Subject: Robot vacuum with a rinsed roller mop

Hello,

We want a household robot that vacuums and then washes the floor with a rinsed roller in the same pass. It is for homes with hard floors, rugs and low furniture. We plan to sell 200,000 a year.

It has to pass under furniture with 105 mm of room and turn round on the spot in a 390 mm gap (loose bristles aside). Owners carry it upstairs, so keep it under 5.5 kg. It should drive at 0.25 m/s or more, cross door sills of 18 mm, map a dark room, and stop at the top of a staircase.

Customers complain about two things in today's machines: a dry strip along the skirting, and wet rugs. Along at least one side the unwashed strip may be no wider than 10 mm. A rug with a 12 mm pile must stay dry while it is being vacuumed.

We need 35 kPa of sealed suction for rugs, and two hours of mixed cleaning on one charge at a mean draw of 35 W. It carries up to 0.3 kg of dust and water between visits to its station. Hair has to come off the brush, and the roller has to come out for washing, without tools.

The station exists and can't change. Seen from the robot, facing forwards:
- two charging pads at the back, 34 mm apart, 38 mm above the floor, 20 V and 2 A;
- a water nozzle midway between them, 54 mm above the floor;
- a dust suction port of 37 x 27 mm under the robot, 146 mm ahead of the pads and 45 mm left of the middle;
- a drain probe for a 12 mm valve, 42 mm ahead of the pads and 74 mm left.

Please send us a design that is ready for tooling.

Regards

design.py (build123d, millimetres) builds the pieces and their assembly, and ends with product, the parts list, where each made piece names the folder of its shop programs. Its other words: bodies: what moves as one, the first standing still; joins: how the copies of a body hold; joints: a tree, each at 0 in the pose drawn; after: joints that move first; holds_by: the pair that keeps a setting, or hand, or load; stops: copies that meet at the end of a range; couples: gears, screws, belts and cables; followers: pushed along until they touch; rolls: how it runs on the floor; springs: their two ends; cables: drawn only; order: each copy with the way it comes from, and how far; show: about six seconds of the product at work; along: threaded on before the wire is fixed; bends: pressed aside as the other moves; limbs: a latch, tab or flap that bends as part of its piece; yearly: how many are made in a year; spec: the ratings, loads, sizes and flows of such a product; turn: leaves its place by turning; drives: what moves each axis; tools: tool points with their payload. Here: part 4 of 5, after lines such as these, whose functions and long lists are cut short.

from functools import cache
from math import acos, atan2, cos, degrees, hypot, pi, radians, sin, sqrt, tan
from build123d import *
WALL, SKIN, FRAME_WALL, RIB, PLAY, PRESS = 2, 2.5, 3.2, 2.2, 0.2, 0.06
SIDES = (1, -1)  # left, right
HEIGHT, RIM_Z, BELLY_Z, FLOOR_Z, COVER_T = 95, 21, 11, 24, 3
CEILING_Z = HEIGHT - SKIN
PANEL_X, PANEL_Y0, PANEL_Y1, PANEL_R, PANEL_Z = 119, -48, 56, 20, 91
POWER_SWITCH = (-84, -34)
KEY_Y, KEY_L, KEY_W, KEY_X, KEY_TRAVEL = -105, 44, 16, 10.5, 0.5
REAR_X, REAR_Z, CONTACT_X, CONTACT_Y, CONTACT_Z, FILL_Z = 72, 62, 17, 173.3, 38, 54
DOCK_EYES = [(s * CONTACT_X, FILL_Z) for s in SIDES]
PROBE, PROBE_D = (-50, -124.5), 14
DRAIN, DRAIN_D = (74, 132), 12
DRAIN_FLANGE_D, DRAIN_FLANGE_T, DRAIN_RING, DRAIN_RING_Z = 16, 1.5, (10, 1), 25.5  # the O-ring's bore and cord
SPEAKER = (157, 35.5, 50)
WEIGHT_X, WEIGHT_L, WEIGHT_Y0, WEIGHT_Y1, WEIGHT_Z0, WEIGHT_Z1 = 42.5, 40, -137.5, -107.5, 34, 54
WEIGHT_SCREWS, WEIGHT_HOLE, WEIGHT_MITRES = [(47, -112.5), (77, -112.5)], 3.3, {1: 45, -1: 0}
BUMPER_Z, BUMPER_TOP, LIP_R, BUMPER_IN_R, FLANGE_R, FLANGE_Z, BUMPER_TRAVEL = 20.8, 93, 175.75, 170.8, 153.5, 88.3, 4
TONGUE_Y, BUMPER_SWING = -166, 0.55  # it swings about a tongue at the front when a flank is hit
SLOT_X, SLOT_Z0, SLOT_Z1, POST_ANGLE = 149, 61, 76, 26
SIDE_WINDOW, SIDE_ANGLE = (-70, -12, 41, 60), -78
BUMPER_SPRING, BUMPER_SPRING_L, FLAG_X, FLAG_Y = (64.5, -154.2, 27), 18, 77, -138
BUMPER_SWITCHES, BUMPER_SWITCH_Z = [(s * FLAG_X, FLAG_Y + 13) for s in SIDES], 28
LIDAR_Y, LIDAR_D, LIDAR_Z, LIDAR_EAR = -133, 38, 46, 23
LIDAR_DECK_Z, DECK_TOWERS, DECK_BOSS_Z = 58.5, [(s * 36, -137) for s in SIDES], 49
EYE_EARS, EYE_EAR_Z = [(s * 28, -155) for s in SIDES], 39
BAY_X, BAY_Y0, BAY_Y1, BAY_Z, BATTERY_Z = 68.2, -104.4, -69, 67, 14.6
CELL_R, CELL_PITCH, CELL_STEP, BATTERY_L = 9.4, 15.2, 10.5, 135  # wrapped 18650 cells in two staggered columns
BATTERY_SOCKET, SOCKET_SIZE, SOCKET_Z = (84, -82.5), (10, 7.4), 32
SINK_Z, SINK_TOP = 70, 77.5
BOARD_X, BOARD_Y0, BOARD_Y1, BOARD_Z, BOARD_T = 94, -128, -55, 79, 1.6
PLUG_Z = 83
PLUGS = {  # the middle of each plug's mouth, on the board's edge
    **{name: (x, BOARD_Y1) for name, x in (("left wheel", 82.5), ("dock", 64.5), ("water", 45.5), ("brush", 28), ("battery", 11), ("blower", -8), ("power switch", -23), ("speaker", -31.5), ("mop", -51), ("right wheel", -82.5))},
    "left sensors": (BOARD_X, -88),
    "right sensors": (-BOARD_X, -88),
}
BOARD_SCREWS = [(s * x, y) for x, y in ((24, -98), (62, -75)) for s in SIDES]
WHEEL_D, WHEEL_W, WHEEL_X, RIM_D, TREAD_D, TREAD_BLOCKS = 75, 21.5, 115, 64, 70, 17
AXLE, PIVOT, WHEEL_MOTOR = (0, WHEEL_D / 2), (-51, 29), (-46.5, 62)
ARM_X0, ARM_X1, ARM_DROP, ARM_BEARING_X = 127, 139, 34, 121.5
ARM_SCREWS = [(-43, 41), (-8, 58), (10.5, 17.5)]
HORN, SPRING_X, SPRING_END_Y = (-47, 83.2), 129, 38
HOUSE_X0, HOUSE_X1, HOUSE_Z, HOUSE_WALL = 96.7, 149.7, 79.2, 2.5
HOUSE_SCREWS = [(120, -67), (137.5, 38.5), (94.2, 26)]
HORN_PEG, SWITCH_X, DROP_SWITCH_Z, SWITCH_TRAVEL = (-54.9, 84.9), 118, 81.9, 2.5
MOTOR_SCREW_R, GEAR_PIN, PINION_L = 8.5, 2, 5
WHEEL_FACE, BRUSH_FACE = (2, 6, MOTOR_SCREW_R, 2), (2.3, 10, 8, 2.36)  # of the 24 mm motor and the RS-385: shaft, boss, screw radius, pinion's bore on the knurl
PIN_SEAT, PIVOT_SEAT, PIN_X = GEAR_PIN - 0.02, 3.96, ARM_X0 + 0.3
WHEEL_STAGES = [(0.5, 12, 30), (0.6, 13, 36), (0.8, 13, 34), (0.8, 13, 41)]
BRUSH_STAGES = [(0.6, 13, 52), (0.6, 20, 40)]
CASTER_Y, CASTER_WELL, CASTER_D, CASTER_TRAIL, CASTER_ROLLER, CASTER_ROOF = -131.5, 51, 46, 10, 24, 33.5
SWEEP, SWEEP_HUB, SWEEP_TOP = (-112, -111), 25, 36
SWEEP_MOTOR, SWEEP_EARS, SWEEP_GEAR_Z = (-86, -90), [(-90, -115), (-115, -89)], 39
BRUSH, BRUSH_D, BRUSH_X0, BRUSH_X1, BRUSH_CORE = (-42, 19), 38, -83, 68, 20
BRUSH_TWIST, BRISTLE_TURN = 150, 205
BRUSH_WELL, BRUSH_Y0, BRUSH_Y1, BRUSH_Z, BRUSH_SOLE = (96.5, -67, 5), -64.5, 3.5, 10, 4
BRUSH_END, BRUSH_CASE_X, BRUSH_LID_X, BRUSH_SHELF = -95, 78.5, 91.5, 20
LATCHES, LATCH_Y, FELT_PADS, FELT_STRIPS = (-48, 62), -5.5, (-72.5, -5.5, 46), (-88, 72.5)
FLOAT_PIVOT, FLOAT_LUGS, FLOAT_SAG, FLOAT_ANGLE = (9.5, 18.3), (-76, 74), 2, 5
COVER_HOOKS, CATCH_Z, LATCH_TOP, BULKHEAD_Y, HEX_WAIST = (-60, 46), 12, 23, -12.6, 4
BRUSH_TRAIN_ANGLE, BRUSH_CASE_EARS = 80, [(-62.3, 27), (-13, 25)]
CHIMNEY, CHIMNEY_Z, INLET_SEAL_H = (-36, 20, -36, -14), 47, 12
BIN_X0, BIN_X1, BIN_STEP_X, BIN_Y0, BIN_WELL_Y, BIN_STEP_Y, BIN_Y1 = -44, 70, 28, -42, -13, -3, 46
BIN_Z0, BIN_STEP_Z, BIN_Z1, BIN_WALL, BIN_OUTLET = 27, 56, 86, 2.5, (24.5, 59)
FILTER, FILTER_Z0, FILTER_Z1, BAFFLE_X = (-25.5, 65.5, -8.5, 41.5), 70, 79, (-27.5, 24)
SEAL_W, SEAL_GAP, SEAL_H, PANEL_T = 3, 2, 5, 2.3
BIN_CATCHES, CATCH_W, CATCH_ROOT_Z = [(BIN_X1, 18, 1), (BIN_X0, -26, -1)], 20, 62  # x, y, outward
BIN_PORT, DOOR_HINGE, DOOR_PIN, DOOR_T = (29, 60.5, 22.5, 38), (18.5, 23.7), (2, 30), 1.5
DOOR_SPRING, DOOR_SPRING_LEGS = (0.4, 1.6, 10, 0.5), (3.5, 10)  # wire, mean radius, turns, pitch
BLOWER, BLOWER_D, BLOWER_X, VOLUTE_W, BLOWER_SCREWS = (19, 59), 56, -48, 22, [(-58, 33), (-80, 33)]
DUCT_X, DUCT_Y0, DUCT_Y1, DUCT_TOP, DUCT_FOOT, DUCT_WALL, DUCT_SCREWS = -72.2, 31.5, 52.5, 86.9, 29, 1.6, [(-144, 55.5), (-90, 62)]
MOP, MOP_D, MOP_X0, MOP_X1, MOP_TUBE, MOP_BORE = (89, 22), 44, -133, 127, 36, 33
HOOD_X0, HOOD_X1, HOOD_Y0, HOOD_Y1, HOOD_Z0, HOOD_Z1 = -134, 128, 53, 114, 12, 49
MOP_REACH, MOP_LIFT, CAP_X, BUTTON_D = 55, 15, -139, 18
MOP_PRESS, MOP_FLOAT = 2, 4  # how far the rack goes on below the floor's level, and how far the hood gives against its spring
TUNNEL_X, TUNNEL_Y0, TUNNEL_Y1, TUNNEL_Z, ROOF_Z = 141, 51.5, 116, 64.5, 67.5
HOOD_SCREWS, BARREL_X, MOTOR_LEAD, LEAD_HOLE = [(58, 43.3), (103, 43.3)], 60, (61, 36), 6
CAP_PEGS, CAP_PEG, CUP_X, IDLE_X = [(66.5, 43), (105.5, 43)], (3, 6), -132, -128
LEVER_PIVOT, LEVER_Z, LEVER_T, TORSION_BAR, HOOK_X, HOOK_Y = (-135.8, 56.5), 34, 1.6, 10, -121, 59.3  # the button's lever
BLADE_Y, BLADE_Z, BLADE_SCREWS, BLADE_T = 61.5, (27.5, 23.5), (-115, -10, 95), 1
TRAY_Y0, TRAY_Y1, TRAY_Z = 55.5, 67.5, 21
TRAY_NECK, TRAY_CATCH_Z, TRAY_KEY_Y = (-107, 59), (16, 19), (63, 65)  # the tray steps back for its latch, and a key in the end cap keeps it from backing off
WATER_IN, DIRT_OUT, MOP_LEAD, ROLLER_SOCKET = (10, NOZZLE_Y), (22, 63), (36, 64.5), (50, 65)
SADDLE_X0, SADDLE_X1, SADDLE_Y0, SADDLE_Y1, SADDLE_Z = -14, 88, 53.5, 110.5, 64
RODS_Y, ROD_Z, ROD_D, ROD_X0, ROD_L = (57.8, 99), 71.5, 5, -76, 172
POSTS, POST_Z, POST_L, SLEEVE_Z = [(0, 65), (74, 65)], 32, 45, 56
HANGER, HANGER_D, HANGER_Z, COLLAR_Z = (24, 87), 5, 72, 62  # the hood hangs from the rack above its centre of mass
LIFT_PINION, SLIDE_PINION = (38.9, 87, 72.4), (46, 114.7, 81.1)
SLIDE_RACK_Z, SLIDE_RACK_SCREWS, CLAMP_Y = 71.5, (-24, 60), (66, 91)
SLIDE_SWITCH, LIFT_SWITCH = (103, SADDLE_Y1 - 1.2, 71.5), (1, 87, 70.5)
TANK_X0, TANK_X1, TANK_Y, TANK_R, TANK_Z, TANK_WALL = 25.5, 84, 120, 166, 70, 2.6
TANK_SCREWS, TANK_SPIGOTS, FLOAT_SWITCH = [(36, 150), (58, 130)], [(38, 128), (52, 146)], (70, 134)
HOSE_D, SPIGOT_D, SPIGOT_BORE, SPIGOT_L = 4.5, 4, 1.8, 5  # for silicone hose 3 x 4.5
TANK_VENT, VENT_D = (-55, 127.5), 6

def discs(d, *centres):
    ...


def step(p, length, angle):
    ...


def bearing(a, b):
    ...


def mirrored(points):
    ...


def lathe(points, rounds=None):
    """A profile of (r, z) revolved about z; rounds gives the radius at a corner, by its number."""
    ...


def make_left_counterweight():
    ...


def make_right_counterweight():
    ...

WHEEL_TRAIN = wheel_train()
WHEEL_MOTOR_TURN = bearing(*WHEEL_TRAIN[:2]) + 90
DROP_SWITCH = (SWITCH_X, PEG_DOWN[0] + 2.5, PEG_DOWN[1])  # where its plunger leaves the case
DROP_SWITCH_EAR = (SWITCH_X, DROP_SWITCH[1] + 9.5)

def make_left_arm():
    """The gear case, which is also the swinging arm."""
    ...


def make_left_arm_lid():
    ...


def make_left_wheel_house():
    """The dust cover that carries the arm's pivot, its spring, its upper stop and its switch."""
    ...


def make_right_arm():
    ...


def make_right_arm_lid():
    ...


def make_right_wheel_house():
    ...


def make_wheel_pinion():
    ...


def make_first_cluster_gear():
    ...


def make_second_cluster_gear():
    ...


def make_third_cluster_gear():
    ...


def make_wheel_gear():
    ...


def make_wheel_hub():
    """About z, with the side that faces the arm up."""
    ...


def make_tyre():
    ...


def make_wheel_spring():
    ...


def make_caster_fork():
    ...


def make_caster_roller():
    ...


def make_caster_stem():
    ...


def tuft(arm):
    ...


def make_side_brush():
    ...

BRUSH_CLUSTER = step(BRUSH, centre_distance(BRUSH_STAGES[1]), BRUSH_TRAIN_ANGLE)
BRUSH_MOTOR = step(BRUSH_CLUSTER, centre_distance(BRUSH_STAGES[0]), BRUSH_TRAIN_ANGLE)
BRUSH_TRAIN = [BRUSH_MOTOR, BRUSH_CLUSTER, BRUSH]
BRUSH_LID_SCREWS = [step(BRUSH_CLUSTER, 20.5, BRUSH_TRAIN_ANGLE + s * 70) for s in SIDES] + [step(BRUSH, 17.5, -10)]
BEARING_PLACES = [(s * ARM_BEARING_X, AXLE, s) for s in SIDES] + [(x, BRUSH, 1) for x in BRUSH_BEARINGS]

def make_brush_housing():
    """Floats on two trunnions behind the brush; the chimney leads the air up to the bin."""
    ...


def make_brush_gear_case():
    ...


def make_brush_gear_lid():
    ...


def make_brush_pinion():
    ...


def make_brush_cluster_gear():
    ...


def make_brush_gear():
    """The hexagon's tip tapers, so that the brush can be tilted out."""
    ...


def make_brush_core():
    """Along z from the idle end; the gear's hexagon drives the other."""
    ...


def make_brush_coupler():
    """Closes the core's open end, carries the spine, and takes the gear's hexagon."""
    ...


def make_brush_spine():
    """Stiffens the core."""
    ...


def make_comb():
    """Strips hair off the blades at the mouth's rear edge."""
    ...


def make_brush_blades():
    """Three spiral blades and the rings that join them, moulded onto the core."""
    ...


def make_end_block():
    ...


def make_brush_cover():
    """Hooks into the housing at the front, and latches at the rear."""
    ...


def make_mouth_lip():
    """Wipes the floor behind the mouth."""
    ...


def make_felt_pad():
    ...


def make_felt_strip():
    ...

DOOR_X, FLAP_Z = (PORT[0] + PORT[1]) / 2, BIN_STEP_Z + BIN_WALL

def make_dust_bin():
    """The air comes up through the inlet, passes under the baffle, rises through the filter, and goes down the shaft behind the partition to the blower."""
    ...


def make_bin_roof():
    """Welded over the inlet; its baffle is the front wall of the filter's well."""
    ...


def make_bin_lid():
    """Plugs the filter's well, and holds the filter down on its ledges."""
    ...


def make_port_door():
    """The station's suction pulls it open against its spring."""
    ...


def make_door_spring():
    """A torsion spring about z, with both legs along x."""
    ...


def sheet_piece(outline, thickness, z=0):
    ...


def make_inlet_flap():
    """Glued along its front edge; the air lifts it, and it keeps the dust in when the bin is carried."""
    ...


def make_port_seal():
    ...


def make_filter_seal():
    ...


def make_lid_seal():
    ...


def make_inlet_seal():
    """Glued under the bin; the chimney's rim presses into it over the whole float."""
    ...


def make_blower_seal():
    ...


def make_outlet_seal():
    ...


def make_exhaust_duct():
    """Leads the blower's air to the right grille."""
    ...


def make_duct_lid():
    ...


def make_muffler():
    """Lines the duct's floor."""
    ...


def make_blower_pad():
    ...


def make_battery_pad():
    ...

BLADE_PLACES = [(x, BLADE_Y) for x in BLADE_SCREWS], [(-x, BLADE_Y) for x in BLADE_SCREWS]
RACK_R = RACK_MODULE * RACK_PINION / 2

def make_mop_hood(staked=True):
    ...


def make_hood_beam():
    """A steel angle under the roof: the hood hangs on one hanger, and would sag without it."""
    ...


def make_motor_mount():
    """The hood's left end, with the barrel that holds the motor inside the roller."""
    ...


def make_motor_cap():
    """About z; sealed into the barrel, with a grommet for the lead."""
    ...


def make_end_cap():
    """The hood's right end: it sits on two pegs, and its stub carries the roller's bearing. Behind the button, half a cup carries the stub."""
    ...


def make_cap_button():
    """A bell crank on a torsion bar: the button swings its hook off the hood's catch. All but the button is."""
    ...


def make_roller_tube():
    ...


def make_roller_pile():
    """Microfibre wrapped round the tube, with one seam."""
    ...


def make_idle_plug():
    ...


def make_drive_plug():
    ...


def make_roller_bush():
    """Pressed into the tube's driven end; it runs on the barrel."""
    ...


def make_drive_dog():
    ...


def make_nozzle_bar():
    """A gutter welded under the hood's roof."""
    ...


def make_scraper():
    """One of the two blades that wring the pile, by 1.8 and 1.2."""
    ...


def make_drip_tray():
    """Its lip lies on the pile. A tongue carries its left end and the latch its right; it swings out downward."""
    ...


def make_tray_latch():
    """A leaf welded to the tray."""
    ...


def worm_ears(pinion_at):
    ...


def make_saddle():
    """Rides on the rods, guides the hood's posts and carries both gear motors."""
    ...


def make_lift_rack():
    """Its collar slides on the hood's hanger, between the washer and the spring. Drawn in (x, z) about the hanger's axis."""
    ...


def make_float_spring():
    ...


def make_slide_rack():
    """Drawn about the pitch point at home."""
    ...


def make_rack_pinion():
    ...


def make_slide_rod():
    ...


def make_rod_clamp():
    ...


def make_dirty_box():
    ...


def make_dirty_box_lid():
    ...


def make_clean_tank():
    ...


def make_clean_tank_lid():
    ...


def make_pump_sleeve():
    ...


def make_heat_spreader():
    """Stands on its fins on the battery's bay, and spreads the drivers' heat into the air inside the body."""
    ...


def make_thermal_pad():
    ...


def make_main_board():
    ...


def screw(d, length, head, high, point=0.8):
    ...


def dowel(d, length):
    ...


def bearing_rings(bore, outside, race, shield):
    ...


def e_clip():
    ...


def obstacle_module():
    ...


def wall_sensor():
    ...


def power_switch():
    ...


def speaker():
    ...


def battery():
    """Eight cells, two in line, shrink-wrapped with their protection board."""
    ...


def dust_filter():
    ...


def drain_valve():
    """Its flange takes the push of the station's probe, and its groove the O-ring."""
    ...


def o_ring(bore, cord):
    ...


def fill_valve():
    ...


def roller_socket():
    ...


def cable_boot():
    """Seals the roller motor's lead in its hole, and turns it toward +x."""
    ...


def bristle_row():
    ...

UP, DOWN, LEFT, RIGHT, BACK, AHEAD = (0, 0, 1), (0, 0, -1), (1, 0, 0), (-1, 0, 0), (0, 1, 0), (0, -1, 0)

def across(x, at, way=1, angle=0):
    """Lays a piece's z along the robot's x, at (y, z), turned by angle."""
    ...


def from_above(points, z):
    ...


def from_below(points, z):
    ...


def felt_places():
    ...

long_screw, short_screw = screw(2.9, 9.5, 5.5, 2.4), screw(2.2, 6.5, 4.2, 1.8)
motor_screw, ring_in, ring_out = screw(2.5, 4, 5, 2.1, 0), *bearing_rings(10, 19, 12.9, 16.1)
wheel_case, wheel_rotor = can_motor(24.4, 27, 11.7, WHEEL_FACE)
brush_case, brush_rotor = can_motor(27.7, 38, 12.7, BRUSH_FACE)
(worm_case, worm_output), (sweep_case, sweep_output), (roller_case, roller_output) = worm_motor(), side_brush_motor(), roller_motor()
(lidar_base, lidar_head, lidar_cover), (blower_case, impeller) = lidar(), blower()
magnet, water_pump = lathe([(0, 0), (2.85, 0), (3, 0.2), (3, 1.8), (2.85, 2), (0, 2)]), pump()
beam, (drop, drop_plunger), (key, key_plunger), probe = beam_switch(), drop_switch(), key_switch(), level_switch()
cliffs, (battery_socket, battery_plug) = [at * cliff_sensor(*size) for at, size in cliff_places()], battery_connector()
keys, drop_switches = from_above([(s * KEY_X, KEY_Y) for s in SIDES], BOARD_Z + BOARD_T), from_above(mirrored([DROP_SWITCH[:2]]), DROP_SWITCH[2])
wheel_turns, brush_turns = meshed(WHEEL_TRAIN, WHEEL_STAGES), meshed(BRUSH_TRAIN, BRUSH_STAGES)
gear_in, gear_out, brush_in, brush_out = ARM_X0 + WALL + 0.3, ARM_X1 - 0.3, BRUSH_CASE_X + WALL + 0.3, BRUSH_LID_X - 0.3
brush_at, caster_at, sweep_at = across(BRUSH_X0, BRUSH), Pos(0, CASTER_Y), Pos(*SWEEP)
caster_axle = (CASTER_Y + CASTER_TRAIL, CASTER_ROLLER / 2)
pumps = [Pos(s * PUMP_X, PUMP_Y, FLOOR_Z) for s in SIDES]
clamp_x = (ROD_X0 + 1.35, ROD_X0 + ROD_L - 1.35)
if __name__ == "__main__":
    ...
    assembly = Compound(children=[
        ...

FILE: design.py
        *[at * long_screw for at in from_below(DECK_TOWERS, DECK_BOSS_Z - WALL)],  # Deck screw
        Pos(0, LIDAR_Y) * lidar_base,  # Lidar base-1
        Pos(0, LIDAR_Y) * lidar_head,  # Lidar head-1
        Pos(0, LIDAR_Y) * lidar_cover,  # Lidar window-1
        obstacle_module(),  # Obstacle sensor-1
        Rot(0, 0, SIDE_ANGLE) * wall_sensor(),  # Wall sensor-1
        *[sensor for sensor in cliffs[:3] + cliffs[4:]],  # Cliff sensor
        cliffs[3],  # Wide cliff sensor-1
        Pos(*PROBE) * lathe([(0, 16), (6.6, 16), (6.6, RIM_Z), (7.5, RIM_Z), (7.5, 33), (0, 33)]),  # Carpet sensor-1
        *[at * beam for at in from_above(BUMPER_SWITCHES, BUMPER_SWITCH_Z)],  # Bumper switch
        *[at * short_screw for at in from_above([(s * LIDAR_EAR, LIDAR_Y) for s in SIDES], LIDAR_Z + 1.5) + from_above(EYE_EARS, EYE_EAR_Z + 1.5) + from_above(BUMPER_SWITCHES, BUMPER_SWITCH_Z + 1.5)],  # Sensor screw
        Pos(*SPEAKER) * speaker(),  # Speaker-1
        battery(),  # Battery-1
        Pos(0, (BAY_Y0 + BAY_Y1) / 2, BATTERY_Z + 2 * CELL_R + 3 * CELL_STEP) * make_battery_pad(),  # Battery pad-1
        Pos(*BATTERY_SOCKET, SOCKET_Z) * battery_socket,  # Battery socket-1
        Pos(*BATTERY_SOCKET, SOCKET_Z) * battery_plug,  # Battery plug-1
        make_left_counterweight(),  # Left counterweight-1
        make_right_counterweight(),  # Right counterweight-1
        *[at * screw(2.9, 32, 5.5, 2.4) for at in from_above(mirrored(WEIGHT_SCREWS), WEIGHT_Z1)],  # Weight screw
        make_heat_spreader(),  # Heat spreader-1
        Pos(0, 0, SINK_TOP) * make_thermal_pad(),  # Thermal pad-1
        Pos(0, 0, BOARD_Z) * make_main_board(),  # Main board-1
        *[at * long_screw for at in from_above(BOARD_SCREWS, BOARD_Z + BOARD_T)],  # Board screw
        *[at * key for at in keys],  # Key switch
        *[at * key_plunger for at in keys],  # Key plunger
        Pos(*POWER_SWITCH, PANEL_Z) * power_switch(),  # Power switch-1
        make_left_wheel_house(),  # Left wheel house-1
        make_right_wheel_house(),  # Right wheel house-1
        *[at * long_screw for at in from_below(mirrored(HOUSE_SCREWS), RIM_Z)],  # House screw
        make_left_arm(),  # Left arm-1
        make_right_arm(),  # Right arm-1
        make_left_arm_lid(),  # Left arm lid-1
        make_right_arm_lid(),  # Right arm lid-1
        *[across(s * (ARM_X1 + WALL), p, s) * short_screw for s in SIDES for p in ARM_SCREWS],  # Arm screw
        *[across(s * HOUSE_X0, PIVOT, s) * dowel(4, 55) for s in SIDES],  # Pivot pin
        *[Pos(s * SPRING_X, *HORN) * Rot(-90, 0, 0) * make_wheel_spring() for s in SIDES],  # Wheel spring
        *[at * drop for at in drop_switches],  # Drop switch
        *[at * drop_plunger for at in drop_switches],  # Drop plunger
        *[at * short_screw for at in from_above(mirrored([DROP_SWITCH_EAR]), DROP_SWITCH_Z + 1.5)],  # Switch screw
        *[across(s * ARM_X0, WHEEL_MOTOR, s, WHEEL_MOTOR_TURN) * wheel_case for s in SIDES],  # Wheel motor
        *[across(s * ARM_X0, WHEEL_MOTOR, s) * wheel_rotor for s in SIDES],  # Wheel motor rotor
        *[across(s * (ARM_X0 + WALL), step(WHEEL_MOTOR, k * MOTOR_SCREW_R, WHEEL_MOTOR_TURN), s) * motor_screw for s in SIDES for k in SIDES],  # Motor screw
        *[across(s * PIN_X, p, s) * dowel(GEAR_PIN, 14) for s in SIDES for p in WHEEL_TRAIN[1:4]],  # Gear pin
        *[across(s * gear_out, WHEEL_TRAIN[0], -s, wheel_turns[0]) * make_wheel_pinion() for s in SIDES],  # Wheel pinion
        *[across(s * gear_out, WHEEL_TRAIN[1], -s, wheel_turns[1]) * make_first_cluster_gear() for s in SIDES],  # First cluster gear
        *[across(s * gear_in, WHEEL_TRAIN[2], s, wheel_turns[2]) * make_second_cluster_gear() for s in SIDES],  # Second cluster gear
        *[across(s * gear_out, WHEEL_TRAIN[3], -s, wheel_turns[3]) * make_third_cluster_gear() for s in SIDES],  # Third cluster gear
        *[across(s * gear_in, AXLE, s) * make_wheel_gear() for s in SIDES],  # Wheel gear
        *[across(x, p, s) * ring_in for x, p, s in BEARING_PLACES],  # Bearing inner ring
        *[across(x, p, s) * ring_out for x, p, s in BEARING_PLACES],  # Bearing outer ring
        *[across(s * WHEEL_X, AXLE, s) * make_wheel_hub() for s in SIDES],  # Wheel hub
        *[across(s * WHEEL_X, AXLE, s, 90) * make_tyre() for s in SIDES],  # Tyre
        *[across(s * (WHEEL_X - 5), AXLE, -s) * long_screw for s in SIDES],  # Wheel screw
        caster_at * make_caster_fork(),  # Caster fork-1
        across(0, caster_axle) * make_caster_roller(),  # Caster roller-1
        across(-14, caster_axle) * dowel(3, 28),  # Caster axle-1
        caster_at * Pos(0, 0, CASTER_ROLLER + 1.2) * make_caster_stem(),  # Caster stem-1
        caster_at * Pos(0, 0, 41.15) * e_clip(),  # Caster clip-1
        sweep_case,  # Side brush motor-1
        sweep_at * sweep_output,  # Side brush shaft-1
        *[at * long_screw for at in from_above(SWEEP_EARS, SWEEP_GEAR_Z + 2)],  # Side motor screw
        sweep_at * make_side_brush(),  # Side brush-1
        sweep_at * tuft(0),  # Long tuft-1
        sweep_at * tuft(1),  # Short tuft-1
        make_brush_housing(),  # Brush housing-1
        make_brush_gear_case(),  # Brush gear case-1
        make_brush_gear_lid(),  # Brush gear lid-1
        *[across(x, p) * short_screw for x, points in ((BRUSH_LID_X + 2.4, BRUSH_LID_SCREWS), (BRUSH_CASE_X + WALL, BRUSH_CASE_EARS)) for p in points],  # Case screw
        across(BRUSH_CASE_X, BRUSH_MOTOR, 1, BRUSH_TRAIN_ANGLE + 90) * brush_case,  # Brush motor-1
        across(BRUSH_CASE_X, BRUSH_MOTOR) * brush_rotor,  # Brush motor rotor-1
        *[across(BRUSH_CASE_X + WALL, step(BRUSH_MOTOR, k * BRUSH_FACE[2], BRUSH_TRAIN_ANGLE + 90)) * motor_screw for k in SIDES],  # Motor screw
        across(BRUSH_CASE_X, BRUSH_CLUSTER) * dowel(GEAR_PIN, 14),  # Gear pin-7
        across(brush_out, BRUSH_MOTOR, -1, brush_turns[0]) * make_brush_pinion(),  # Brush pinion-1
        across(brush_out, BRUSH_CLUSTER, -1, brush_turns[1]) * make_brush_cluster_gear(),  # Brush cluster gear-1
        across(brush_in, BRUSH) * make_brush_gear(),  # Brush gear-1
        brush_at * make_brush_core(),  # Brush core-1
        brush_at * make_brush_blades(),  # Brush blades-1
        brush_at * Rot(0, 0, BRISTLE_TURN) * bristle_row(),  # Bristle row-1
        across(BRUSH_X1, BRUSH) * make_brush_coupler(),  # Brush coupler-1
        brush_at * Pos(0, 0, -8.5) * make_brush_spine(),  # Brush spine-1
        make_end_block(),  # End block-1
        make_brush_cover(),  # Brush cover-1
        Pos(0, 0, BRUSH_SOLE - WALL) * make_mouth_lip(),  # Mouth lip-1
        *[at * make_felt_pad() for at in felt_places()],  # Felt pad
        *[Pos(x, BRUSH[0] + 2, BRUSH_SOLE - 1) * make_felt_strip() for x in FELT_STRIPS],  # Felt strip
        make_comb(),  # Comb-1
        Pos(0, 0, BIN_STEP_Z - INLET_SEAL_H) * make_inlet_seal(),  # Inlet seal-1
        make_dust_bin(),  # Dust bin-1
        make_bin_roof(),  # Bin roof-1
        make_inlet_flap(),  # Inlet flap-1
        make_bin_lid(),  # Bin lid-1
        Pos(0, 0, BIN_Z1 - SEAL_H) * make_lid_seal(),  # Lid seal-1
        Pos(0, 0, FILTER_Z0 + 2) * make_filter_seal(),  # Filter seal-1
        dust_filter(),  # Filter-1
        make_port_door(),  # Port door-1
        across(DOOR_X - DOOR_PIN[1] / 2, DOOR_HINGE) * dowel(*DOOR_PIN),  # Door pin-1
        across(DOOR_X - DOOR_SPRING[2] * DOOR_SPRING[3] / 2, DOOR_HINGE) * make_door_spring(),  # Door spring-1
        Pos(0, 0, FLOOR_Z) * make_port_seal(),  # Port seal-1
        blower_case,  # Blower-1
        across(BLOWER_X, BLOWER) * impeller,  # Blower impeller-1
        across(BLOWER_X, BIN_OUTLET) * make_blower_seal(),  # Blower seal-1
        Pos(0, 0, FLOOR_Z) * make_blower_pad(),  # Blower pad-1
        across(BLOWER_X - VOLUTE_W - SEAL_W, (0, 0)) * make_outlet_seal(),  # Outlet seal-1
        Pos(0, 0, ROOF_Z + DUCT_WALL) * make_muffler(),  # Muffler-1
        make_exhaust_duct(),  # Exhaust duct-1
        make_duct_lid(),  # Duct lid-1
        *[at * short_screw for at in from_below(DUCT_SCREWS, ROOF_Z - 1.4)],  # Duct screw
        *[at * screw(2.9, 13, 5.5, 2.4) for at in from_below(BLOWER_SCREWS, RIM_Z)],  # Blower screw
        *[across(ROD_X0, (y, ROD_Z)) * make_slide_rod() for y in RODS_Y],  # Slide rod
        *[Pos(x, 0, ROD_Z + ROD_D / 2) * make_rod_clamp() for x in clamp_x],  # Rod clamp
        *[at * short_screw for at in from_above([(x, y) for x in clamp_x for y in CLAMP_Y], ROD_Z + ROD_D / 2 + WALL)],  # Clamp screw
        Pos(*SLIDE_PINION) * Pos(0, 0, -RACK_R) * make_slide_rack(),  # Slide rack-1
        *[at * short_screw for at in from_above([(x, SLIDE_PINION[1]) for x in SLIDE_RACK_SCREWS], SLIDE_RACK_Z + 2.2) + from_above([HANGER], HANGER_Z + 0.5)],  # Rack screw
        make_saddle(),  # Saddle-1
        *[Pos(*at) * worm_case for at in (SLIDE_PINION, LIFT_PINION)],  # Mop actuator
        *[Pos(*at) * worm_output for at in (SLIDE_PINION, LIFT_PINION)],  # Mop actuator shaft
        *[Pos(*at) * Rot(90, 0, 0) * make_rack_pinion() for at in (SLIDE_PINION, LIFT_PINION)],  # Rack pinion
        *[place * short_screw for at in (SLIDE_PINION, LIFT_PINION) for place in from_above(worm_ears(at), at[2] + 0.5)],  # Actuator screw
        *[Pos(*at) * Rot(0, 0, turn) * beam for at, turn in ((SLIDE_SWITCH, -90), (LIFT_SWITCH, 90))],  # Home switch
        *[Pos(x, y, z + 1.5) * short_screw for x, y, z in (SLIDE_SWITCH, LIFT_SWITCH)],  # Switch screw
        Pos(*HANGER) * make_lift_rack(),  # Lift rack-1
        Pos(*HANGER, HOOD_Z1) * make_float_spring(),  # Float spring-1
        Pos(*HANGER, HANGER_Z) * sheet_piece(discs(7) - discs(3.2), 0.5),  # Hanger washer-1
        Pos(*ROLLER_SOCKET, SADDLE_Z + 2.2) * roller_socket(),  # Roller socket-1
        make_mop_hood(),  # Mop hood-1
        *[at * dowel(ROD_D, POST_L) for at in from_above(POSTS, POST_Z)],  # Lift post
        make_hood_beam(),  # Hood beam-1
        make_nozzle_bar(),  # Nozzle bar-1
        Pos(0, BLADE_Y, BLADE_Z[0]) * make_scraper(),  # Scraper-1
        Pos(0, BLADE_Y, BLADE_Z[1] + BLADE_T) * Rot(0, 180, 0) * make_scraper(),  # Scraper-2
        *[at * short_screw for places, z in zip(BLADE_PLACES, BLADE_Z) for at in from_below(places, z)],  # Scraper screw
        make_motor_mount(),  # Motor mount-1
        across(HOOD_X1 + SKIN, MOP) * make_motor_cap(),  # Motor cap-1
        *[across(x, p, 1, bearing(p, q)) * cable_boot() for x, p, q in ((HOOD_X1 + SKIN, MOTOR_LEAD, MOP), (HOOD_X1 + SKIN + 6, MOP, MOTOR_LEAD))],  # Grommet
        across(BARREL_X + WALL, MOP, -1) * roller_case,  # Roller motor-1
        across(BARREL_X + WALL, MOP, -1) * roller_output,  # Roller motor shaft-1
        *[across(BARREL_X - 0.5, step(MOP, k * MOTOR_SCREW_R, 0), -1) * screw(2.5, 6, 5, 2.1, 0) for k in SIDES],  # Barrel screw
        *[across(BARREL_X - 0.5, step(MOP, k * MOTOR_SCREW_R, 0)) * sheet_piece(discs(6) - discs(2.7), 0.5) for k in SIDES],  # Sealing washer
        across(BARREL_X, MOP) * sheet_piece(discs(8) - discs(4), WALL),  # Lip seal-1
        across(BARREL_X - 3, MOP, -1) * make_drive_dog(),  # Drive dog-1
        make_end_cap(),  # End cap-1

        across(CAP_X, (80, HOOD_Z1 - 4), -1, 90) * make_felt_strip(),  # Felt strip-3
        make_cap_button(),  # Cap button-1
        *[across(HOOD_X1 + SKIN, p) * short_screw for p in HOOD_SCREWS],  # Hood screw
        across(MOP_X0, MOP) * make_roller_tube(),  # Roller tube-1
        across(MOP_X0, MOP, 1, 180) * make_roller_pile(),  # Roller pile-1
        across(IDLE_X + 9, MOP, -1) * make_idle_plug(),  # Idle plug-1
        across(MOP_X1, MOP) * make_roller_bush(),  # Roller bush-1
        across(BARREL_X - 13, MOP) * make_drive_plug(),  # Drive plug-1
        across(IDLE_X + 2, MOP) * bearing_rings(8, 16, 10.6, 13.4)[0],  # Roller bearing inner ring-1
        across(IDLE_X + 2, MOP) * bearing_rings(8, 16, 10.6, 13.4)[1],  # Roller bearing outer ring-1
        make_drip_tray(),  # Drip tray-1
        make_tray_latch(),  # Tray latch-1
        make_dirty_box(),  # Dirty box-1
        make_dirty_box_lid(),  # Dirty box lid-1
        make_clean_tank(),  # Clean tank-1
        make_clean_tank_lid(),  # Clean tank lid-1
        Pos(*TANK_VENT, TANK_Z) * lathe([(1.5, -1), (VENT_D / 2 - 0.4, -1), (VENT_D / 2, 0), (VENT_D / 2, WALL), (4.5, WALL), (4.5, WALL + 2), (1.5, WALL + 2)]),  # Tank vent-1
        *[at * long_screw for at in from_below(mirrored(TANK_SCREWS), RIM_Z)],  # Tank screw
        *[at * probe for at in from_above(mirrored([FLOAT_SWITCH]), TANK_Z + WALL)],  # Level switch
        Pos(*DRAIN) * drain_valve(),  # Drain valve-1
        Pos(*DRAIN, DRAIN_RING_Z) * o_ring(*DRAIN_RING),  # Drain ring-1
        Pos(0, CONTACT_Y, FILL_Z) * Rot(90, 0, 0) * fill_valve(),  # Fill valve-1
        *[Pos(x, CONTACT_Y, z) * Rot(90, 0, 0) * dowel(6, 8) for x, z in DOCK_EYES],  # Dock receiver
        *[at * make_pump_sleeve() for at in pumps],  # Pump sleeve
        pumps[0] * water_pump,  # Air pump-1
        pumps[1] * water_pump,  # Water pump-1
    ])


# ---------------------------------------------------------------- product
def made(material, finish, *names, **words):
    return {n: {"folder": n.lower().replace(" ", "_"), "material": material, "finish": finish, **words} for n in names}


def unit(bought, finish, parts, **words):
    return {n: {"bought": bought, "finish": finish, "grams": g, **words} for n, g in parts.items()}


def tapped(d, pitch, places, z0, z1):
    return [{"male": False, "d": d, "pitch": pitch, "from": [*p, z0], "to": [*p, z1]} for p in places]


def copies(name, *numbers):
    return [f"{name}-{k}" for k in numbers]


def upto(name, last, first=1):
    return copies(name, *range(first, last + 1))


def one(*names):
    return [f"{n}-1" for n in names]


def put(what, way=None, travel=None, **words):
    return {"put": [what] if isinstance(what, str) else what, **({"from": list(way), "travel": travel} if way else {}), **words}


def hinge(name, on, at, axis, **words):
    return {"name": name, "type": "hinge", "on": on, "moves": name, "at": list(at), "axis": list(axis), **words}


def slide(name, on, at, axis, travel):
    return {"name": name, "type": "slide", "on": on, "moves": name, "at": list(at), "axis": list(axis), "range": [0, travel]}


def drive(joint, by, rated, peak, speed):
    return {"joint": joint, "by": by, "rated": rated, "peak": peak, "speed": speed, "brake": False}


def limb(name, of, corner, opposite, at, axis, angle):
    return {"name": name, "of": of, "box": [list(map(min, corner, opposite)), list(map(max, corner, opposite))], "at": list(at), "axis": list(axis), "range": [0, angle]}


def train(joints, gears, stages):
    """Each shaft of a spur train follows the one nearer to the output."""
    return [{"follows": joints[k], "drive": joints[k + 1], "ratio": -large / small, "between": [gears[k], gears[k + 1]]} for k, (_, small, large) in enumerate(stages)]


def wheel_module(side, s, k):
    """Bodies, joints and assembly of one wheel module; k numbers its copies."""
    c = lambda name: f"{name}-{k}"
    arm, lid, house = [f"{side.title()} {n}-1" for n in ("arm", "arm lid", "wheel house")]
    pins, lid_screws, motor_screws = upto("Gear pin", 3 * k, 3 * k - 2), upto("Arm screw", 3 * k, 3 * k - 2), upto("Motor screw", 2 * k, 2 * k - 1)
    shafts = [f"{side} {n}" for n in ("wheel motor", "first gear", "second gear", "third gear", "wheel")]
    gears = [c(n) for n in ("Wheel pinion", "First cluster gear", "Second cluster gear", "Third cluster gear", "Wheel gear")]
    plunger, out, inward, rings = f"{side} drop switch", (s, 0, 0), (-s, 0, 0), [c("Bearing outer ring"), c("Bearing inner ring")]
    return {
        "bodies": {f"{side} arm": [arm, lid, c("Wheel motor"), rings[0], *pins, *lid_screws, *motor_screws], shafts[0]: [c("Wheel motor rotor"), gears[0]], **{shafts[n]: [gears[n]] for n in (1, 2, 3)},
                   shafts[4]: [gears[4], rings[1], c("Wheel hub"), c("Tyre"), c("Wheel screw")], plunger: [c("Drop plunger")]},
        "joins": [[gears[0], c("Wheel motor rotor"), "press"], [rings[0], arm, "press"], [rings[1], gears[4], "press"], [c("Tyre"), c("Wheel hub"), "overmould"], [c("Pivot pin"), house, "press"], *[[p, arm, "press"] for p in pins]],
        "joints": [hinge(f"{side} arm", "frame", (s * ARM_X0, *PIVOT), RIGHT, range=[0, ARM_DROP], lifted=True), *[hinge(n, f"{side} arm", (s * (WHEEL_X if p == AXLE else ARM_X0 + 7), *p), LEFT) for n, p in zip(shafts, WHEEL_TRAIN)],
                   slide(plunger, "frame", (s * SWITCH_X, *DROP_SWITCH[1:]), BACK, SWITCH_TRAVEL)],
        "followers": [{"joint": plunger, "between": [c("Drop plunger"), arm], "toward": -1}],
        "stops": [{"joint": f"{side} arm", "at": 0, "between": [lid, house]}, {"joint": f"{side} arm", "at": ARM_DROP, "between": [lid, "Chassis-1"]}],
        "couples": train(shafts, gears, WHEEL_STAGES),
        "springs": [{"copy": c("Wheel spring"), "from": [f"{side} arm", [s * SPRING_X, *HORN]], "to": ["frame", [s * SPRING_X, SPRING_END_Y, HORN[1]]]}],
        "drives": [drive(shafts[4], [c("Wheel motor"), c("Wheel motor rotor")], 0.3, 1.0, 456)],
        "order": [
            {"group": f"{side} tyred hub", "steps": [put(c("Wheel hub")), put(c("Tyre"), in_place="poured")]},
            {"group": f"{side} module", "steps": [
                put(arm), put(rings, out, 25), put(pins, out, 20), put([c("Wheel motor"), c("Wheel motor rotor")], inward, 50), put(motor_screws, out, 20),
                *[put(gears[n], out, 35) for n in (4, 2, 3, 1, 0)], put(lid, out, 15), put(lid_screws, out, 15), put(f"@{side} tyred hub", inward, 40), put(c("Wheel screw"), inward, 25),
                put(house, UP, 70), put(c("Pivot pin"), out, 60), put([c("Drop switch"), c("Drop plunger")], UP, 15), put(c("Switch screw"), UP, 15), put(c("Wheel spring"), UP, 15)]},
            put(f"@{side} module", UP, 100), put(upto("House screw", 3 * k, 3 * k - 2), DOWN, 30)],
    }


def lead(d, finish, *points):
    """A cable through points (x, y, z), each with its body and its heading where these are given."""
    spots = [Vector(*p[:3]) for p in points]
    through = []
    for k, p in enumerate(points):
        along = sum(((spots[n + 1] - spots[n]).normalized() for n in (k - 1, k) if 0 <= n < len(spots) - 1), Vector())
        way = next((Vector(w) for w in p[3:] if not isinstance(w, str)), along).normalized()
        through.append([next((w for w in p[3:] if isinstance(w, str)), "frame"), list(p[:3]), [round(v, 2) for v in way]])
    return {"d": d, "finish": finish, "through": through}


def pair(d, finish, *points):
    """A coloured wire and its black return, side by side."""
    return [lead(d, colour, *[(round(x + s * d / 4, 2), round(y + s * d / 4, 2), round(z + s * d / 3, 2), *more) for x, y, z, *more in points]) for colour, s in ((finish, 1), ("black plastic", -1))]


def bundle(pairs):
    return [wire for wires in pairs for wire in wires]


def plug_at(name, shift=0):
    x, y = PLUGS[name]
    return (x + shift, y - 2, PLUG_Z, BACK) if y == BOARD_Y1 else (x * (1 - 2 / BOARD_X), y + shift, PLUG_Z, (x, 0, 0))


def front_lead(s, shift, *points):
    """From the plug in the board's side, down behind the lidar deck."""
    name = "left sensors" if s > 0 else "right sensors"
    return pair(1, YELLOW, plug_at(name, shift), (s * 103, PLUGS[name][1] + shift, 73, DOWN), (s * 103, PLUGS[name][1] + shift, 63, DOWN), *[(s * p[0], *p[1:]) for p in points])


def mop_lead(finish, shift, z, *points):
    """Between the blower and the bin, and in a loop to the saddle."""
    x = (BLOWER_X + BIN_X0) / 2
    return pair(1.1, finish, plug_at("mop", shift), (-60 + shift, -42, z - 2), (-60 + shift, -18, z - 2), (x, 0, z, BACK), (x, 48, z, BACK), *[(*p, "mop slide") for p in points])


def hose(*points):
    return lead(HOSE_D, HOSE, *points)


WHEELS = [wheel_module("left", 1, 1), wheel_module("right", -1, 2)]
of_wheels = lambda word: [item for module in WHEELS for item in module[word]]
BLACK, WHITE, BLUE, RED, YELLOW, IVORY, HOSE = "#26272b plastic", "#f3f4f8 plastic", "#1173e6 plastic", "#c0281e plastic", "#e0b020 plastic", "#ece8dc plastic", "#dfe6ea rubber"
FACE_HOLES = [(s * MOTOR_SCREW_R, 0) for s in SIDES]
BRUSH_SHAFTS, BRUSH_GEARS = ["brush motor", "brush cluster", "main brush"], one("Brush pinion", "Brush cluster gear", "Brush gear")
WHEEL_MOTOR_NAME, BRUSH_MOTOR_NAME = "DC motor 12 V 6 W 6000 rpm, 24 mm, suppressed, with Hall encoder", "DC motor RS-385 14.4 V 20 W 12000 rpm, suppressed"
ROLLER_MOTOR_NAME, BLOWER_NAME = "planetary gear motor 12 V 12 W 30:1, 25 mm, suppressed, with Hall encoder", "brushless blower motor 14.4 V 80 W 120000 rpm, 40 kPa sealed, with impeller, volute, inlet guard, driver and Hall encoder"

product = {
    "name": "Robot vacuum with roller mop",
    "yearly": 200000,
    "pieces": {
        **made("PC-ABS V0", BLACK, "Chassis"),
        **made("PC-ABS", WHITE, "Upper shell", "Bumper", "Bumper strip", "Short strip", "Rear panel"),
        **made("ABS", "#fbfcfe plastic", "Top panel"),
        **made("PC", "#f2d8d2 plastic", "Key cap"),
        **made("PC", "#0b0b0d plastic", "Obstacle window", "Wall window"),
        **made("aluminium A380", "black paint", "Motor mount"),
        **made("aluminium A380", "aluminium", "Heat spreader"),
        **made("PC-ABS", BLACK, "Inner frame", "Motor cap", "End cap", "Nozzle bar"),
        **made("PC-ABS", BLACK, "Mop hood", set=True),
        **made("ABS", "#101012 plastic", "Lidar deck"),
        **made("PC-ABS", BLACK, "Front cover", "Rear cover", "Pivot plate", "Comb", "Brush housing", "Brush gear case", "Brush gear lid", "Brush cover", "Wheel hub"),
        **made("ABS", BLACK, "Exhaust duct", "Duct lid", "Port door", "Drip tray", "Idle plug", "Drive plug", "Roller tube"),
        **made("PA6-GF30", "#303135 plastic", "Left arm", "Right arm", "Left arm lid", "Right arm lid", "Left wheel house", "Right wheel house"),
        **made("acetal (POM)", IVORY, "First cluster gear", "Third cluster gear", "Brush gear"),
        **made("sintered steel", "steel", "Rack pinion"),
        **made("sintered stainless steel", "stainless steel", "Drive dog"),
        **made("PA6", "#d8d2bc plastic", "Second cluster gear", "Wheel gear", "Brush cluster gear", "Slide rack", "Lift rack"),
        **made("acetal (POM)", BLACK, "Caster fork", "Caster roller", "End block", "Saddle", "Roller bush"),
        **made("brass C360", "brass", "Wheel pinion", "Brush pinion"),
        **made("TPU", "#b9babf rubber", "Tyre"),
        **made("TPU", "#1173e6 rubber", "Side brush"),
        **made("TPU", "#2b2c30 rubber", "Brush blades"),
        **made("ABS", BLUE, "Brush core", "Brush coupler", "Cap button", "Tray latch"),
        **made("ABS", "clear", "Dust bin", "Bin roof", "Bin lid"),
        **made("ABS", "#8d939b plastic", "Dirty box", "Dirty box lid"),
        **made("ABS", "#cfe0ee plastic", "Clean tank", "Clean tank lid"),
        **made("foam", "#3a3a3c foam", "Inlet seal", "Port seal", "Filter seal", "Lid seal", "Blower seal", "Outlet seal", "Muffler", "Battery pad"),
        **made("felt", "#48484a felt", "Felt pad", "Felt strip"),
        **made("felt", "#c9cbd0 felt", "Roller pile"),  # microfibre pile
        **made("silicone", "#55585c rubber", "Blower pad", "Pump sleeve", "Thermal pad"),
        **made("rubber EPDM", "black rubber", "Inlet flap", "Mouth lip"),
        **made("stainless steel 304", "stainless steel", "Scraper", "Slide rod", "Caster stem", "Brush spine", "Hood beam", "Rod clamp"),
        **made("mild steel S235", "zinc steel", "Left counterweight", "Right counterweight"),
        **made("spring steel", "steel", "Wheel spring", "Bumper spring"),
        **made("stainless spring steel 301", "stainless steel", "Door spring", flexible=True),
        **made("stainless steel 304", "stainless steel", "Float spring"),
        **made("phosphor bronze", "gold", "Charging contact"),
        **made("FR4", "green plastic", "Main board"),
        **{f"{n} screw": {"bought": "TAPPING 2.9x9.5", "finish": "blackened steel"} for n in ("Shell", "Cover", "Deck", "Board", "House", "Wheel", "Side motor", "Tank")},
        **{f"{n} screw": {"bought": "TAPPING 2.2x6.5", "finish": "blackened steel"} for n in ("Plate", "Sensor", "Arm", "Switch", "Case", "Clamp", "Rack", "Actuator", "Duct")},
        **{f"{n} screw": {"bought": "TAPPING 2.2x6.5", "finish": "stainless steel", "material": "stainless steel 304"} for n in ("Scraper", "Hood")},
        **unit("countersunk tapping screw ISO 7050 ST2.2 x 6.5", "blackened steel", {"Strip screw": 0.2}, threads=[{"male": True, "d": 2.2, "pitch": -0.8, "from": [0, 0, -1.1], "to": [0, 0, -6.5]}]),
        "Blower screw": {"bought": "TAPPING 2.9x13", "finish": "blackened steel"},
        "Weight screw": {"bought": "TAPPING 2.9x32", "finish": "blackened steel"},
        "Motor screw": {"bought": "ISO7045 M2.5x4"},
        "Barrel screw": {"bought": "ISO7045 M2.5x6", "material": "stainless steel 304"},
        "Sealing washer": {"bought": "NYLON M2.5"},
        "Hanger washer": {"bought": "ISO7089 M3", "material": "stainless steel 304"},
        "Gear pin": {"bought": "ISO2338 2x14"},
        "Pivot pin": {"bought": "ISO2338 4x55"},
        "Caster axle": {"bought": "ISO2338 3x28"},
        "Lift post": {"bought": "ISO2338 5x45", "material": "stainless steel 304"},
        "Caster clip": {"bought": "DIN6799 3.2"},
        "Magnet": {"bought": "MAGNET 6x2"},
        "Drain ring": {"bought": "ORING 10x1", "material": "rubber EPDM"},
        **{f"Bearing {n} ring": {"bought": "BEARING 6800"} for n in ("inner", "outer")},
        **{f"Roller bearing {n} ring": {"bought": "BEARING 688", "material": "stainless steel 420"} for n in ("inner", "outer")},
        **unit(WHEEL_MOTOR_NAME, "zinc steel", {"Wheel motor": 38}, threads=tapped(2.5, 0.45, FACE_HOLES, 0, -3)),
        **unit(WHEEL_MOTOR_NAME, "copper", {"Wheel motor rotor": 14}),
        **unit(BRUSH_MOTOR_NAME, "zinc steel", {"Brush motor": 52}, threads=tapped(2.5, 0.45, [(s * BRUSH_FACE[2], 0) for s in SIDES], 0, -3)),
        **unit(BRUSH_MOTOR_NAME, "copper", {"Brush motor rotor": 26}),
        **unit(ROLLER_MOTOR_NAME, "zinc steel", {"Roller motor": 135}, threads=tapped(2.5, 0.45, FACE_HOLES, 0, -4.5)),
        **unit(ROLLER_MOTOR_NAME, "steel", {"Roller motor shaft": 6}),
        **unit("flat spur gear motor 12 V 2.5 W 50:1, suppressed, with Hall encoder", BLACK, {"Side brush motor": 58, "Side brush shaft": 5}),
        **unit("self-locking worm gear motor 12 V 1.5 W 200:1, suppressed, with Hall encoder", "brass", {"Mop actuator": 22, "Mop actuator shaft": 2}),
        **unit(BLOWER_NAME, "#3c3e44 plastic", {"Blower": 165, "Blower impeller": 35}, material="PBT-GF30"),
        **unit("time-of-flight lidar 5 V 1.5 W with brushless motor and encoder", "#0b0b0d plastic", {"Lidar base": 30, "Lidar head": 16, "Lidar window": 4}),
        **unit("structured-light obstacle sensor 5 V 0.5 W", "#0b0b0d plastic", {"Obstacle sensor": 12}),
        **unit("time-of-flight wall sensor 3.3 V", "#0b0b0d plastic", {"Wall sensor": 3}),
        **unit("infrared cliff sensor 3.3 V", "#4c4e55 plastic", {"Cliff sensor": 3}),
        **unit("wide infrared cliff sensor 3.3 V", "#0b0b0d plastic", {"Wide cliff sensor": 4}),
        **unit("ultrasonic carpet sensor 300 kHz 3.3 V", "#0b0b0d plastic", {"Carpet sensor": 5}),
        **unit("slotted optical switch 3.3 V", BLACK, {"Bumper switch": 1.5}),
        **unit("slotted optical home switch 3.3 V", BLACK, {"Home switch": 1.5}),
        **unit("infrared dock receiver 38 kHz 3.3 V", "#0b0b0d plastic", {"Dock receiver": 1}),
        **unit("detector switch 30 V 0.1 A, 2.5 mm travel", BLACK, {"Drop switch": 1.4, "Drop plunger": 0.1}),
        **unit("tactile switch 6 x 6 x 5, 12 V 50 mA", BLACK, {"Key switch": 0.25, "Key plunger": 0.05}),
        **unit("slide switch 30 V 0.5 A", RED, {"Power switch": 2}),
        **unit("boxed speaker 8 ohm 1 W", BLACK, {"Speaker": 12}),
        **unit("lithium-ion battery 14.4 V 5.2 Ah, 4S2P 18650, with protection board and thermistor", "#2f62c4 plastic", {"Battery": 420}),
        **unit("Micro-Fit 3.0 panel socket 2 x 3, 8 A a contact", BLACK, {"Battery socket": 2}),
        **unit("Micro-Fit 3.0 plug 2 x 3, 8 A a contact", BLACK, {"Battery plug": 1.5}),
        **unit("pleated paper filter with mesh, 91 x 50 x 9", "#f4f1e6 plastic", {"Filter": 12}),
        **unit("diaphragm water pump 12 V 1.5 W", "#d9dbde plastic", {"Water pump": 32}),
        **unit("diaphragm air pump 12 V 1.5 W", "#d9dbde plastic", {"Air pump": 32}),
        **unit("reed level switch 8 x 30, 30 V 0.1 A", IVORY, {"Level switch": 3}, material="PP"),
        **unit("spring poppet drain valve 12 mm", BLACK, {"Drain valve": 4}, material="acetal (POM)"),
        **unit("check valve 8 mm with hose barb", "#8d939b plastic", {"Fill valve": 1}, material="acetal (POM)"),
        **unit("right-angle sealing grommet 2.6 x 6", "black rubber", {"Grommet": 0.2}, material="rubber EPDM"),
        **unit("sealed in-line connector, 6 poles, 3 A, keyed, 5.5 mm plug", BLACK, {"Roller socket": 1}),
        **unit("breather vent 6 mm with PTFE membrane", IVORY, {"Tank vent": 0.3}, material="PP"),
        **unit("hinge pin 2 x 30 with knurled end", "stainless steel", {"Door pin": 0.7}, material="stainless steel 304"),
        **unit("lip seal 4 x 8 x 2", "black rubber", {"Lip seal": 0.2}, material="rubber NBR"),
        **unit("nylon bristle tuft 3.2 x 45", "#8e9094 plastic", {"Long tuft": 0.3}, material="PA6", flexible=True),
        **unit("nylon bristle tuft 3.2 x 28", "#8e9094 plastic", {"Short tuft": 0.2}, material="PA6", flexible=True),
        **unit("spiral nylon bristle strip 9 x 150", "#77797d plastic", {"Bristle row": 3}, material="PA6"),
    },
    "bodies": {
        "frame": ["Chassis-1"],
        **WHEELS[0]["bodies"],
        **WHEELS[1]["bodies"],
        "bumper": one("Bumper", "Bumper strip", "Short strip", "Obstacle window") + upto("Strip screw", 8),
        "keys": one("Key cap") + upto("Key plunger", 2),
        "caster swivel": one("Caster fork", "Caster axle", "Caster stem", "Caster clip"),
        "caster roller": one("Caster roller"),
        "side brush": one("Side brush shaft", "Side brush", "Long tuft", "Short tuft"),
        "brush float": one("Brush housing", "Brush gear case", "Brush gear lid", "Brush motor", "End block", "Brush cover", "Comb", "Mouth lip") + upto("Case screw", 5) + copies("Motor screw", 5, 6)
        + copies("Bearing outer ring", 3, 4) + upto("Felt pad", 3) + upto("Felt strip", 2) + ["Gear pin-7"],
        "brush motor": one("Brush motor rotor", "Brush pinion"),
        "brush cluster": one("Brush cluster gear"),
        "main brush": one("Brush gear", "Brush core", "Brush blades", "Bristle row", "Brush coupler", "Brush spine") + copies("Bearing inner ring", 3, 4),
        "mop slide": one("Saddle", "Roller socket") + upto("Mop actuator", 2) + upto("Actuator screw", 4) + ["Home switch-2", "Switch screw-4"],
        "slide pinion": one("Mop actuator shaft", "Rack pinion"),
        "lift pinion": ["Mop actuator shaft-2", "Rack pinion-2"],
        "mop lift": one("Lift rack"),
        "mop float": one("Mop hood", "Hood beam", "Hanger washer", "Nozzle bar", "Motor mount", "Motor cap", "Roller motor", "Lip seal", "End cap", "Cap button", "Roller bearing inner ring", "Drip tray", "Tray latch")
        + upto("Lift post", 2) + upto("Scraper", 2) + upto("Scraper screw", 6) + upto("Hood screw", 2) + upto("Barrel screw", 2) + upto("Sealing washer", 2) + upto("Grommet", 2) + ["Rack screw-3", "Felt strip-3"],
        "mop roller": one("Roller motor shaft", "Drive dog", "Roller tube", "Roller pile", "Idle plug", "Drive plug", "Roller bush", "Roller bearing outer ring"),
        "port door": one("Port door"),
        "lidar": one("Lidar head"),
        "blower": one("Blower impeller"),
    },
    "joins": [
        *of_wheels("joins"),
        *[[c, "Chassis-1", "press"] for c in upto("Cliff sensor", 5) + upto("Pump sleeve", 2) + one("Wide cliff sensor", "Carpet sensor", "Speaker")],
        *[[c, "Rear panel-1", "press"] for c in upto("Charging contact", 2) + upto("Dock receiver", 2) + one("Fill valve")],
        *[[c, "Upper shell-1", "glue"] for c in copies("Magnet", 1, 2)],
        *[[c, "Top panel-1", "glue"] for c in copies("Magnet", 3, 4)],
        *[[f"Magnet-{k}", f"Magnet-{k + 2}", "magnet"] for k in (1, 2)],
        *[[c, "Main board-1", "solder"] for c in upto("Key switch", 2)],
        *[["Key cap-1", c, "rests"] for c in upto("Key plunger", 2)],
        *[[c, "Brush cover-1", "glue"] for c in upto("Felt pad", 3) + upto("Felt strip", 2) + one("Mouth lip")],
        *[[c, "Mop hood-1", "press"] for c in upto("Lift post", 2)],
        *[[f"Rack pinion-{k}", f"Mop actuator shaft-{k}", "glue"] for k in (1, 2)],
        ["Felt strip-3", "End cap-1", "glue"],
        ["Gear pin-7", "Brush gear case-1", "press"],
        ["Bearing outer ring-3", "End block-1", "press"],
        ["Bearing inner ring-3", "Brush core-1", "press"],
        ["Bearing outer ring-4", "Brush gear case-1", "press"],
        ["Bearing inner ring-4", "Brush gear-1", "press"],
        ["Grommet-2", "Motor cap-1", "press"],
        ["Level switch-2", "Clean tank lid-1", "press"],
        ["Water pump-1", "Pump sleeve-2", "press"],
        *[[*one(a, b), how] for how, pairs in {
            "press": [("Power switch", "Upper shell"), ("Caster stem", "Caster fork"), ("Caster axle", "Caster fork"), ("Battery plug", "Battery socket"), ("Brush pinion", "Brush motor rotor"), ("Brush spine", "Brush core"),
                      ("Lid seal", "Dust bin"), ("Filter seal", "Dust bin"), ("Door pin", "Dust bin"), ("Grommet", "Motor mount"), ("Lip seal", "Motor mount"), ("Roller bush", "Roller tube"), ("Roller socket", "Saddle"), ("Tank vent", "Clean tank lid"),
                      ("Roller bearing outer ring", "Idle plug"), ("Level switch", "Dirty box lid"), ("Drain valve", "Dirty box"), ("Air pump", "Pump sleeve")],
            "glue": [("Obstacle window", "Bumper"), ("Wall window", "Chassis"), ("Wall sensor", "Wall window"), ("Battery pad", "Battery"), ("Thermal pad", "Heat spreader"), ("Inlet seal", "Dust bin"), ("Inlet flap", "Dust bin"),
                     ("Blower seal", "Blower"), ("Outlet seal", "Blower"), ("Muffler", "Exhaust duct"), ("Port seal", "Chassis"), ("Filter seal", "Filter"), ("Lid seal", "Bin lid"),
                     ("Roller pile", "Roller tube"), ("Idle plug", "Roller tube"), ("Drive plug", "Roller tube"), ("Bristle row", "Brush core"), ("Motor cap", "Motor mount"), ("Drive dog", "Roller motor shaft")],
            "weld": [("Nozzle bar", "Mop hood"), ("Dirty box lid", "Dirty box"), ("Clean tank lid", "Clean tank"), ("Brush coupler", "Brush core"), ("Tray latch", "Drip tray"), ("Cap button", "End cap"),
                     ("Comb", "Brush cover"), ("Bin roof", "Dust bin"), ("Duct lid", "Exhaust duct")],
            "snap": [("Side brush", "Side brush shaft"), ("Brush cover", "Brush housing"), ("Cap button", "Mop hood"), ("Tray latch", "Mop hood"), ("Battery socket", "Chassis")],
            "stake": [("Mop hood", "Hood beam")],
            "rests": [("Dust bin", "Chassis")],
            "overmould": [("Brush blades", "Brush core"), ("Side brush", "Long tuft"), ("Side brush", "Short tuft")],
        }.items() for a, b in pairs],
    ],
    "joints": [
        *of_wheels("joints"),
        slide("bumper", "frame", (0, TONGUE_Y, FLOOR_Z - 1), BACK, BUMPER_TRAVEL)
        | {"type": "turn-slide", "about": list(UP), "range": {"slide": [0, BUMPER_TRAVEL], "turn": [-BUMPER_SWING, BUMPER_SWING]}, "after": {"bumper.slide": BUMPER_TRAVEL / 2}},
        slide("keys", "frame", (0, KEY_Y, CEILING_Z), DOWN, KEY_TRAVEL) | {"holds_by": one("Key plunger", "Key switch")},
        hinge("caster swivel", "frame", (0, CASTER_Y, 37), UP),
        hinge("caster roller", "caster swivel", (0, CASTER_Y + CASTER_TRAIL, CASTER_ROLLER / 2), LEFT),
        hinge("side brush", "frame", (*SWEEP, SWEEP_GEAR_Z + 2), UP),
        hinge("brush float", "frame", (0, *FLOAT_PIVOT), RIGHT, range=[-FLOAT_SAG, FLOAT_ANGLE], holds_by="load", lifted=True),  # the floor carries it; it sinks to its stop over a hollow, or when the robot is lifted
        *[hinge(n, "brush float", (BRUSH_CASE_X, *p), LEFT) for n, p in zip(BRUSH_SHAFTS, BRUSH_TRAIN)],
        slide("mop slide", "frame", (0, RODS_Y[0], ROD_Z), RIGHT, MOP_REACH),
        hinge("slide pinion", "mop slide", SLIDE_PINION, BACK),
        hinge("lift pinion", "mop slide", LIFT_PINION, BACK),
        slide("mop lift", "mop slide", (*HANGER, SADDLE_Z), UP, MOP_LIFT) | {"range": [-MOP_PRESS, MOP_LIFT]},
        slide("mop float", "mop lift", (*HANGER, COLLAR_Z), UP, MOP_FLOAT),
        hinge("mop roller", "mop float", (0, *MOP), LEFT),
        hinge("port door", "frame", (DOOR_X, *DOOR_HINGE), RIGHT, range=[0, 70], holds_by="load"),
        hinge("lidar", "frame", (0, LIDAR_Y, SLOT_Z0), UP),
        hinge("blower", "frame", (BLOWER_X - 21, *BLOWER), RIGHT),
    ],
    "stops": [
        *of_wheels("stops"),
        *[{"joint": "keys", "at": at, "between": one("Key plunger", "Key switch")} for at in (0, KEY_TRAVEL)],
        {"joint": "bumper.slide", "at": 0, "between": one("Bumper strip", "Chassis")},
        {"joint": "bumper.slide", "at": BUMPER_TRAVEL, "between": one("Bumper", "Chassis")},
        {"joint": "brush float", "at": -FLOAT_SAG, "between": one("Brush housing", "Front cover")},
        {"joint": "brush float", "at": FLOAT_ANGLE, "between": one("Brush housing", "Chassis")},
        *[{"joint": "mop slide", "at": at, "between": one("Saddle", "Chassis")} for at in (0, MOP_REACH)],
        {"joint": "port door", "at": 0, "between": one("Port door", "Dust bin")},
        {"joint": "mop float", "at": 0, "between": one("Hanger washer", "Lift rack")},
        {"joint": "mop float", "at": MOP_FLOAT, "between": one("Mop hood", "Lift rack")},
        {"joint": "mop lift", "at": -MOP_PRESS, "between": one("Lift rack", "Saddle")},
        {"joint": "mop lift", "at": MOP_LIFT, "between": one("Mop hood", "Saddle")},
    ],
    "couples": [
        *of_wheels("couples"),
        *train(BRUSH_SHAFTS, BRUSH_GEARS, BRUSH_STAGES),
        {"follows": "slide pinion", "drive": "mop slide", "ratio": -degrees(1 / RACK_R), "between": one("Rack pinion", "Slide rack")},
        {"follows": "lift pinion", "drive": "mop lift", "ratio": degrees(1 / RACK_R), "between": ["Rack pinion-2", "Lift rack-1"]},
    ],
    "followers": of_wheels("followers"),
    "limbs": [
        *[limb(f"{side} cover latch", "Brush cover-1", (x - s * 2.5, LATCH_Y - 4.2, 4), (x + s, LATCH_Y + 4.2, LATCH_TOP - 2.5), (x, LATCH_Y, LATCH_TOP - 1.5), (0, -s, 0), 6.5) for side, x, s in zip(("right", "left"), LATCHES, SIDES)],
        *[limb(f"{side} bin catch", "Dust bin-1", (x + s * 1.2, y - CATCH_W, CATCH_ROOT_Z + 1), (x + s * 6, y + CATCH_W, HEIGHT), (x + s * 2.7, y, CATCH_ROOT_Z + 1), (0, -s, 0), 2.6) for side, (x, y, s) in zip(("left", "right"), BIN_CATCHES)],
        limb("cap button", "Cap button-1", (CAP_X - 1, LEVER_PIVOT[1] + 0.9, HOOD_Z0), (HOOK_X + 4, HOOD_Y1, LEVER_Z + 4.5), (*LEVER_PIVOT, LEVER_Z), DOWN, 4.2),
        limb("tray latch", "Tray latch-1", (HOOD_X0, HOOD_Y0, 10), (TRAY_NECK[0] - 7, TRAY_Y1, TRAY_Z), (TRAY_NECK[0] - 7, TRAY_Y0 + 0.8, 17), DOWN, 5),
        limb("inlet flap", "Inlet flap-1", (BIN_X0, CHIMNEY[2] + 1, FLAP_Z - 1), (BIN_STEP_X, BIN_WELL_Y, FLAP_Z + 2), (0, CHIMNEY[2] + 1, FLAP_Z + 0.5), LEFT, 50),
    ],
    "springs": [
        *of_wheels("springs"),
        *[{"copy": f"Bumper spring-{k + 1}", "from": ["bumper", [s * BUMPER_SPRING[0], *BUMPER_SPRING[1:]]], "to": ["frame", [s * BUMPER_SPRING[0], BUMPER_SPRING[1] + BUMPER_SPRING_L, BUMPER_SPRING[2]]]} for k, s in enumerate(SIDES)],
        {"copy": "Float spring-1", "from": ["mop float", [*HANGER, HOOD_Z1]], "to": ["mop lift", [*HANGER, COLLAR_Z]]},
        {"copy": "Door spring-1", **{end: [body, [DOOR_X + s * DOOR_SPRING[2] * DOOR_SPRING[3] / 2, DOOR_HINGE[0] + s * leg, DOOR_HINGE[1] + DOOR_SPRING[1]]] for end, body, s, leg in zip(("from", "to"), ("frame", "port door"), (-1, 1), DOOR_SPRING_LEGS)}},
    ],
    "bends": [one("Inlet seal", "Brush housing"), one("Blower seal", "Dust bin"), one("Long tuft", "Brush cover"), one("Long tuft", "Felt strip")],
    "rolls": {"along": list(AHEAD), "wheels": [["left wheel", "Tyre-1"], ["right wheel", "Tyre-2"], ["caster roller", "Caster roller-1"]]},
    "drives": [
        *of_wheels("drives"),
        drive("side brush", one("Side brush motor", "Side brush shaft"), 0.03, 0.1, 1200),
        drive("main brush", one("Brush motor", "Brush motor rotor"), 0.07, 0.2, 7200),
        drive("mop roller", one("Roller motor", "Roller motor shaft"), 0.3, 0.8, 1320),
        drive("mop slide", one("Mop actuator", "Mop actuator shaft"), 20, 40, 30),
        drive("mop lift", ["Mop actuator-2", "Mop actuator shaft-2"], 20, 40, 10),
        drive("lidar", one("Lidar base", "Lidar head"), 0.001, 0.003, 2160),
        drive("blower", one("Blower", "Blower impeller"), 0.005, 0.008, 720000),
    ],
    "tools": [{"on": "Dust bin-1", "at": [(BIN_X0 + BIN_X1) / 2, (BIN_STEP_Y + BIN_Y1) / 2, BIN_Z0 + BIN_WALL], "payload_kg": 0.3}],
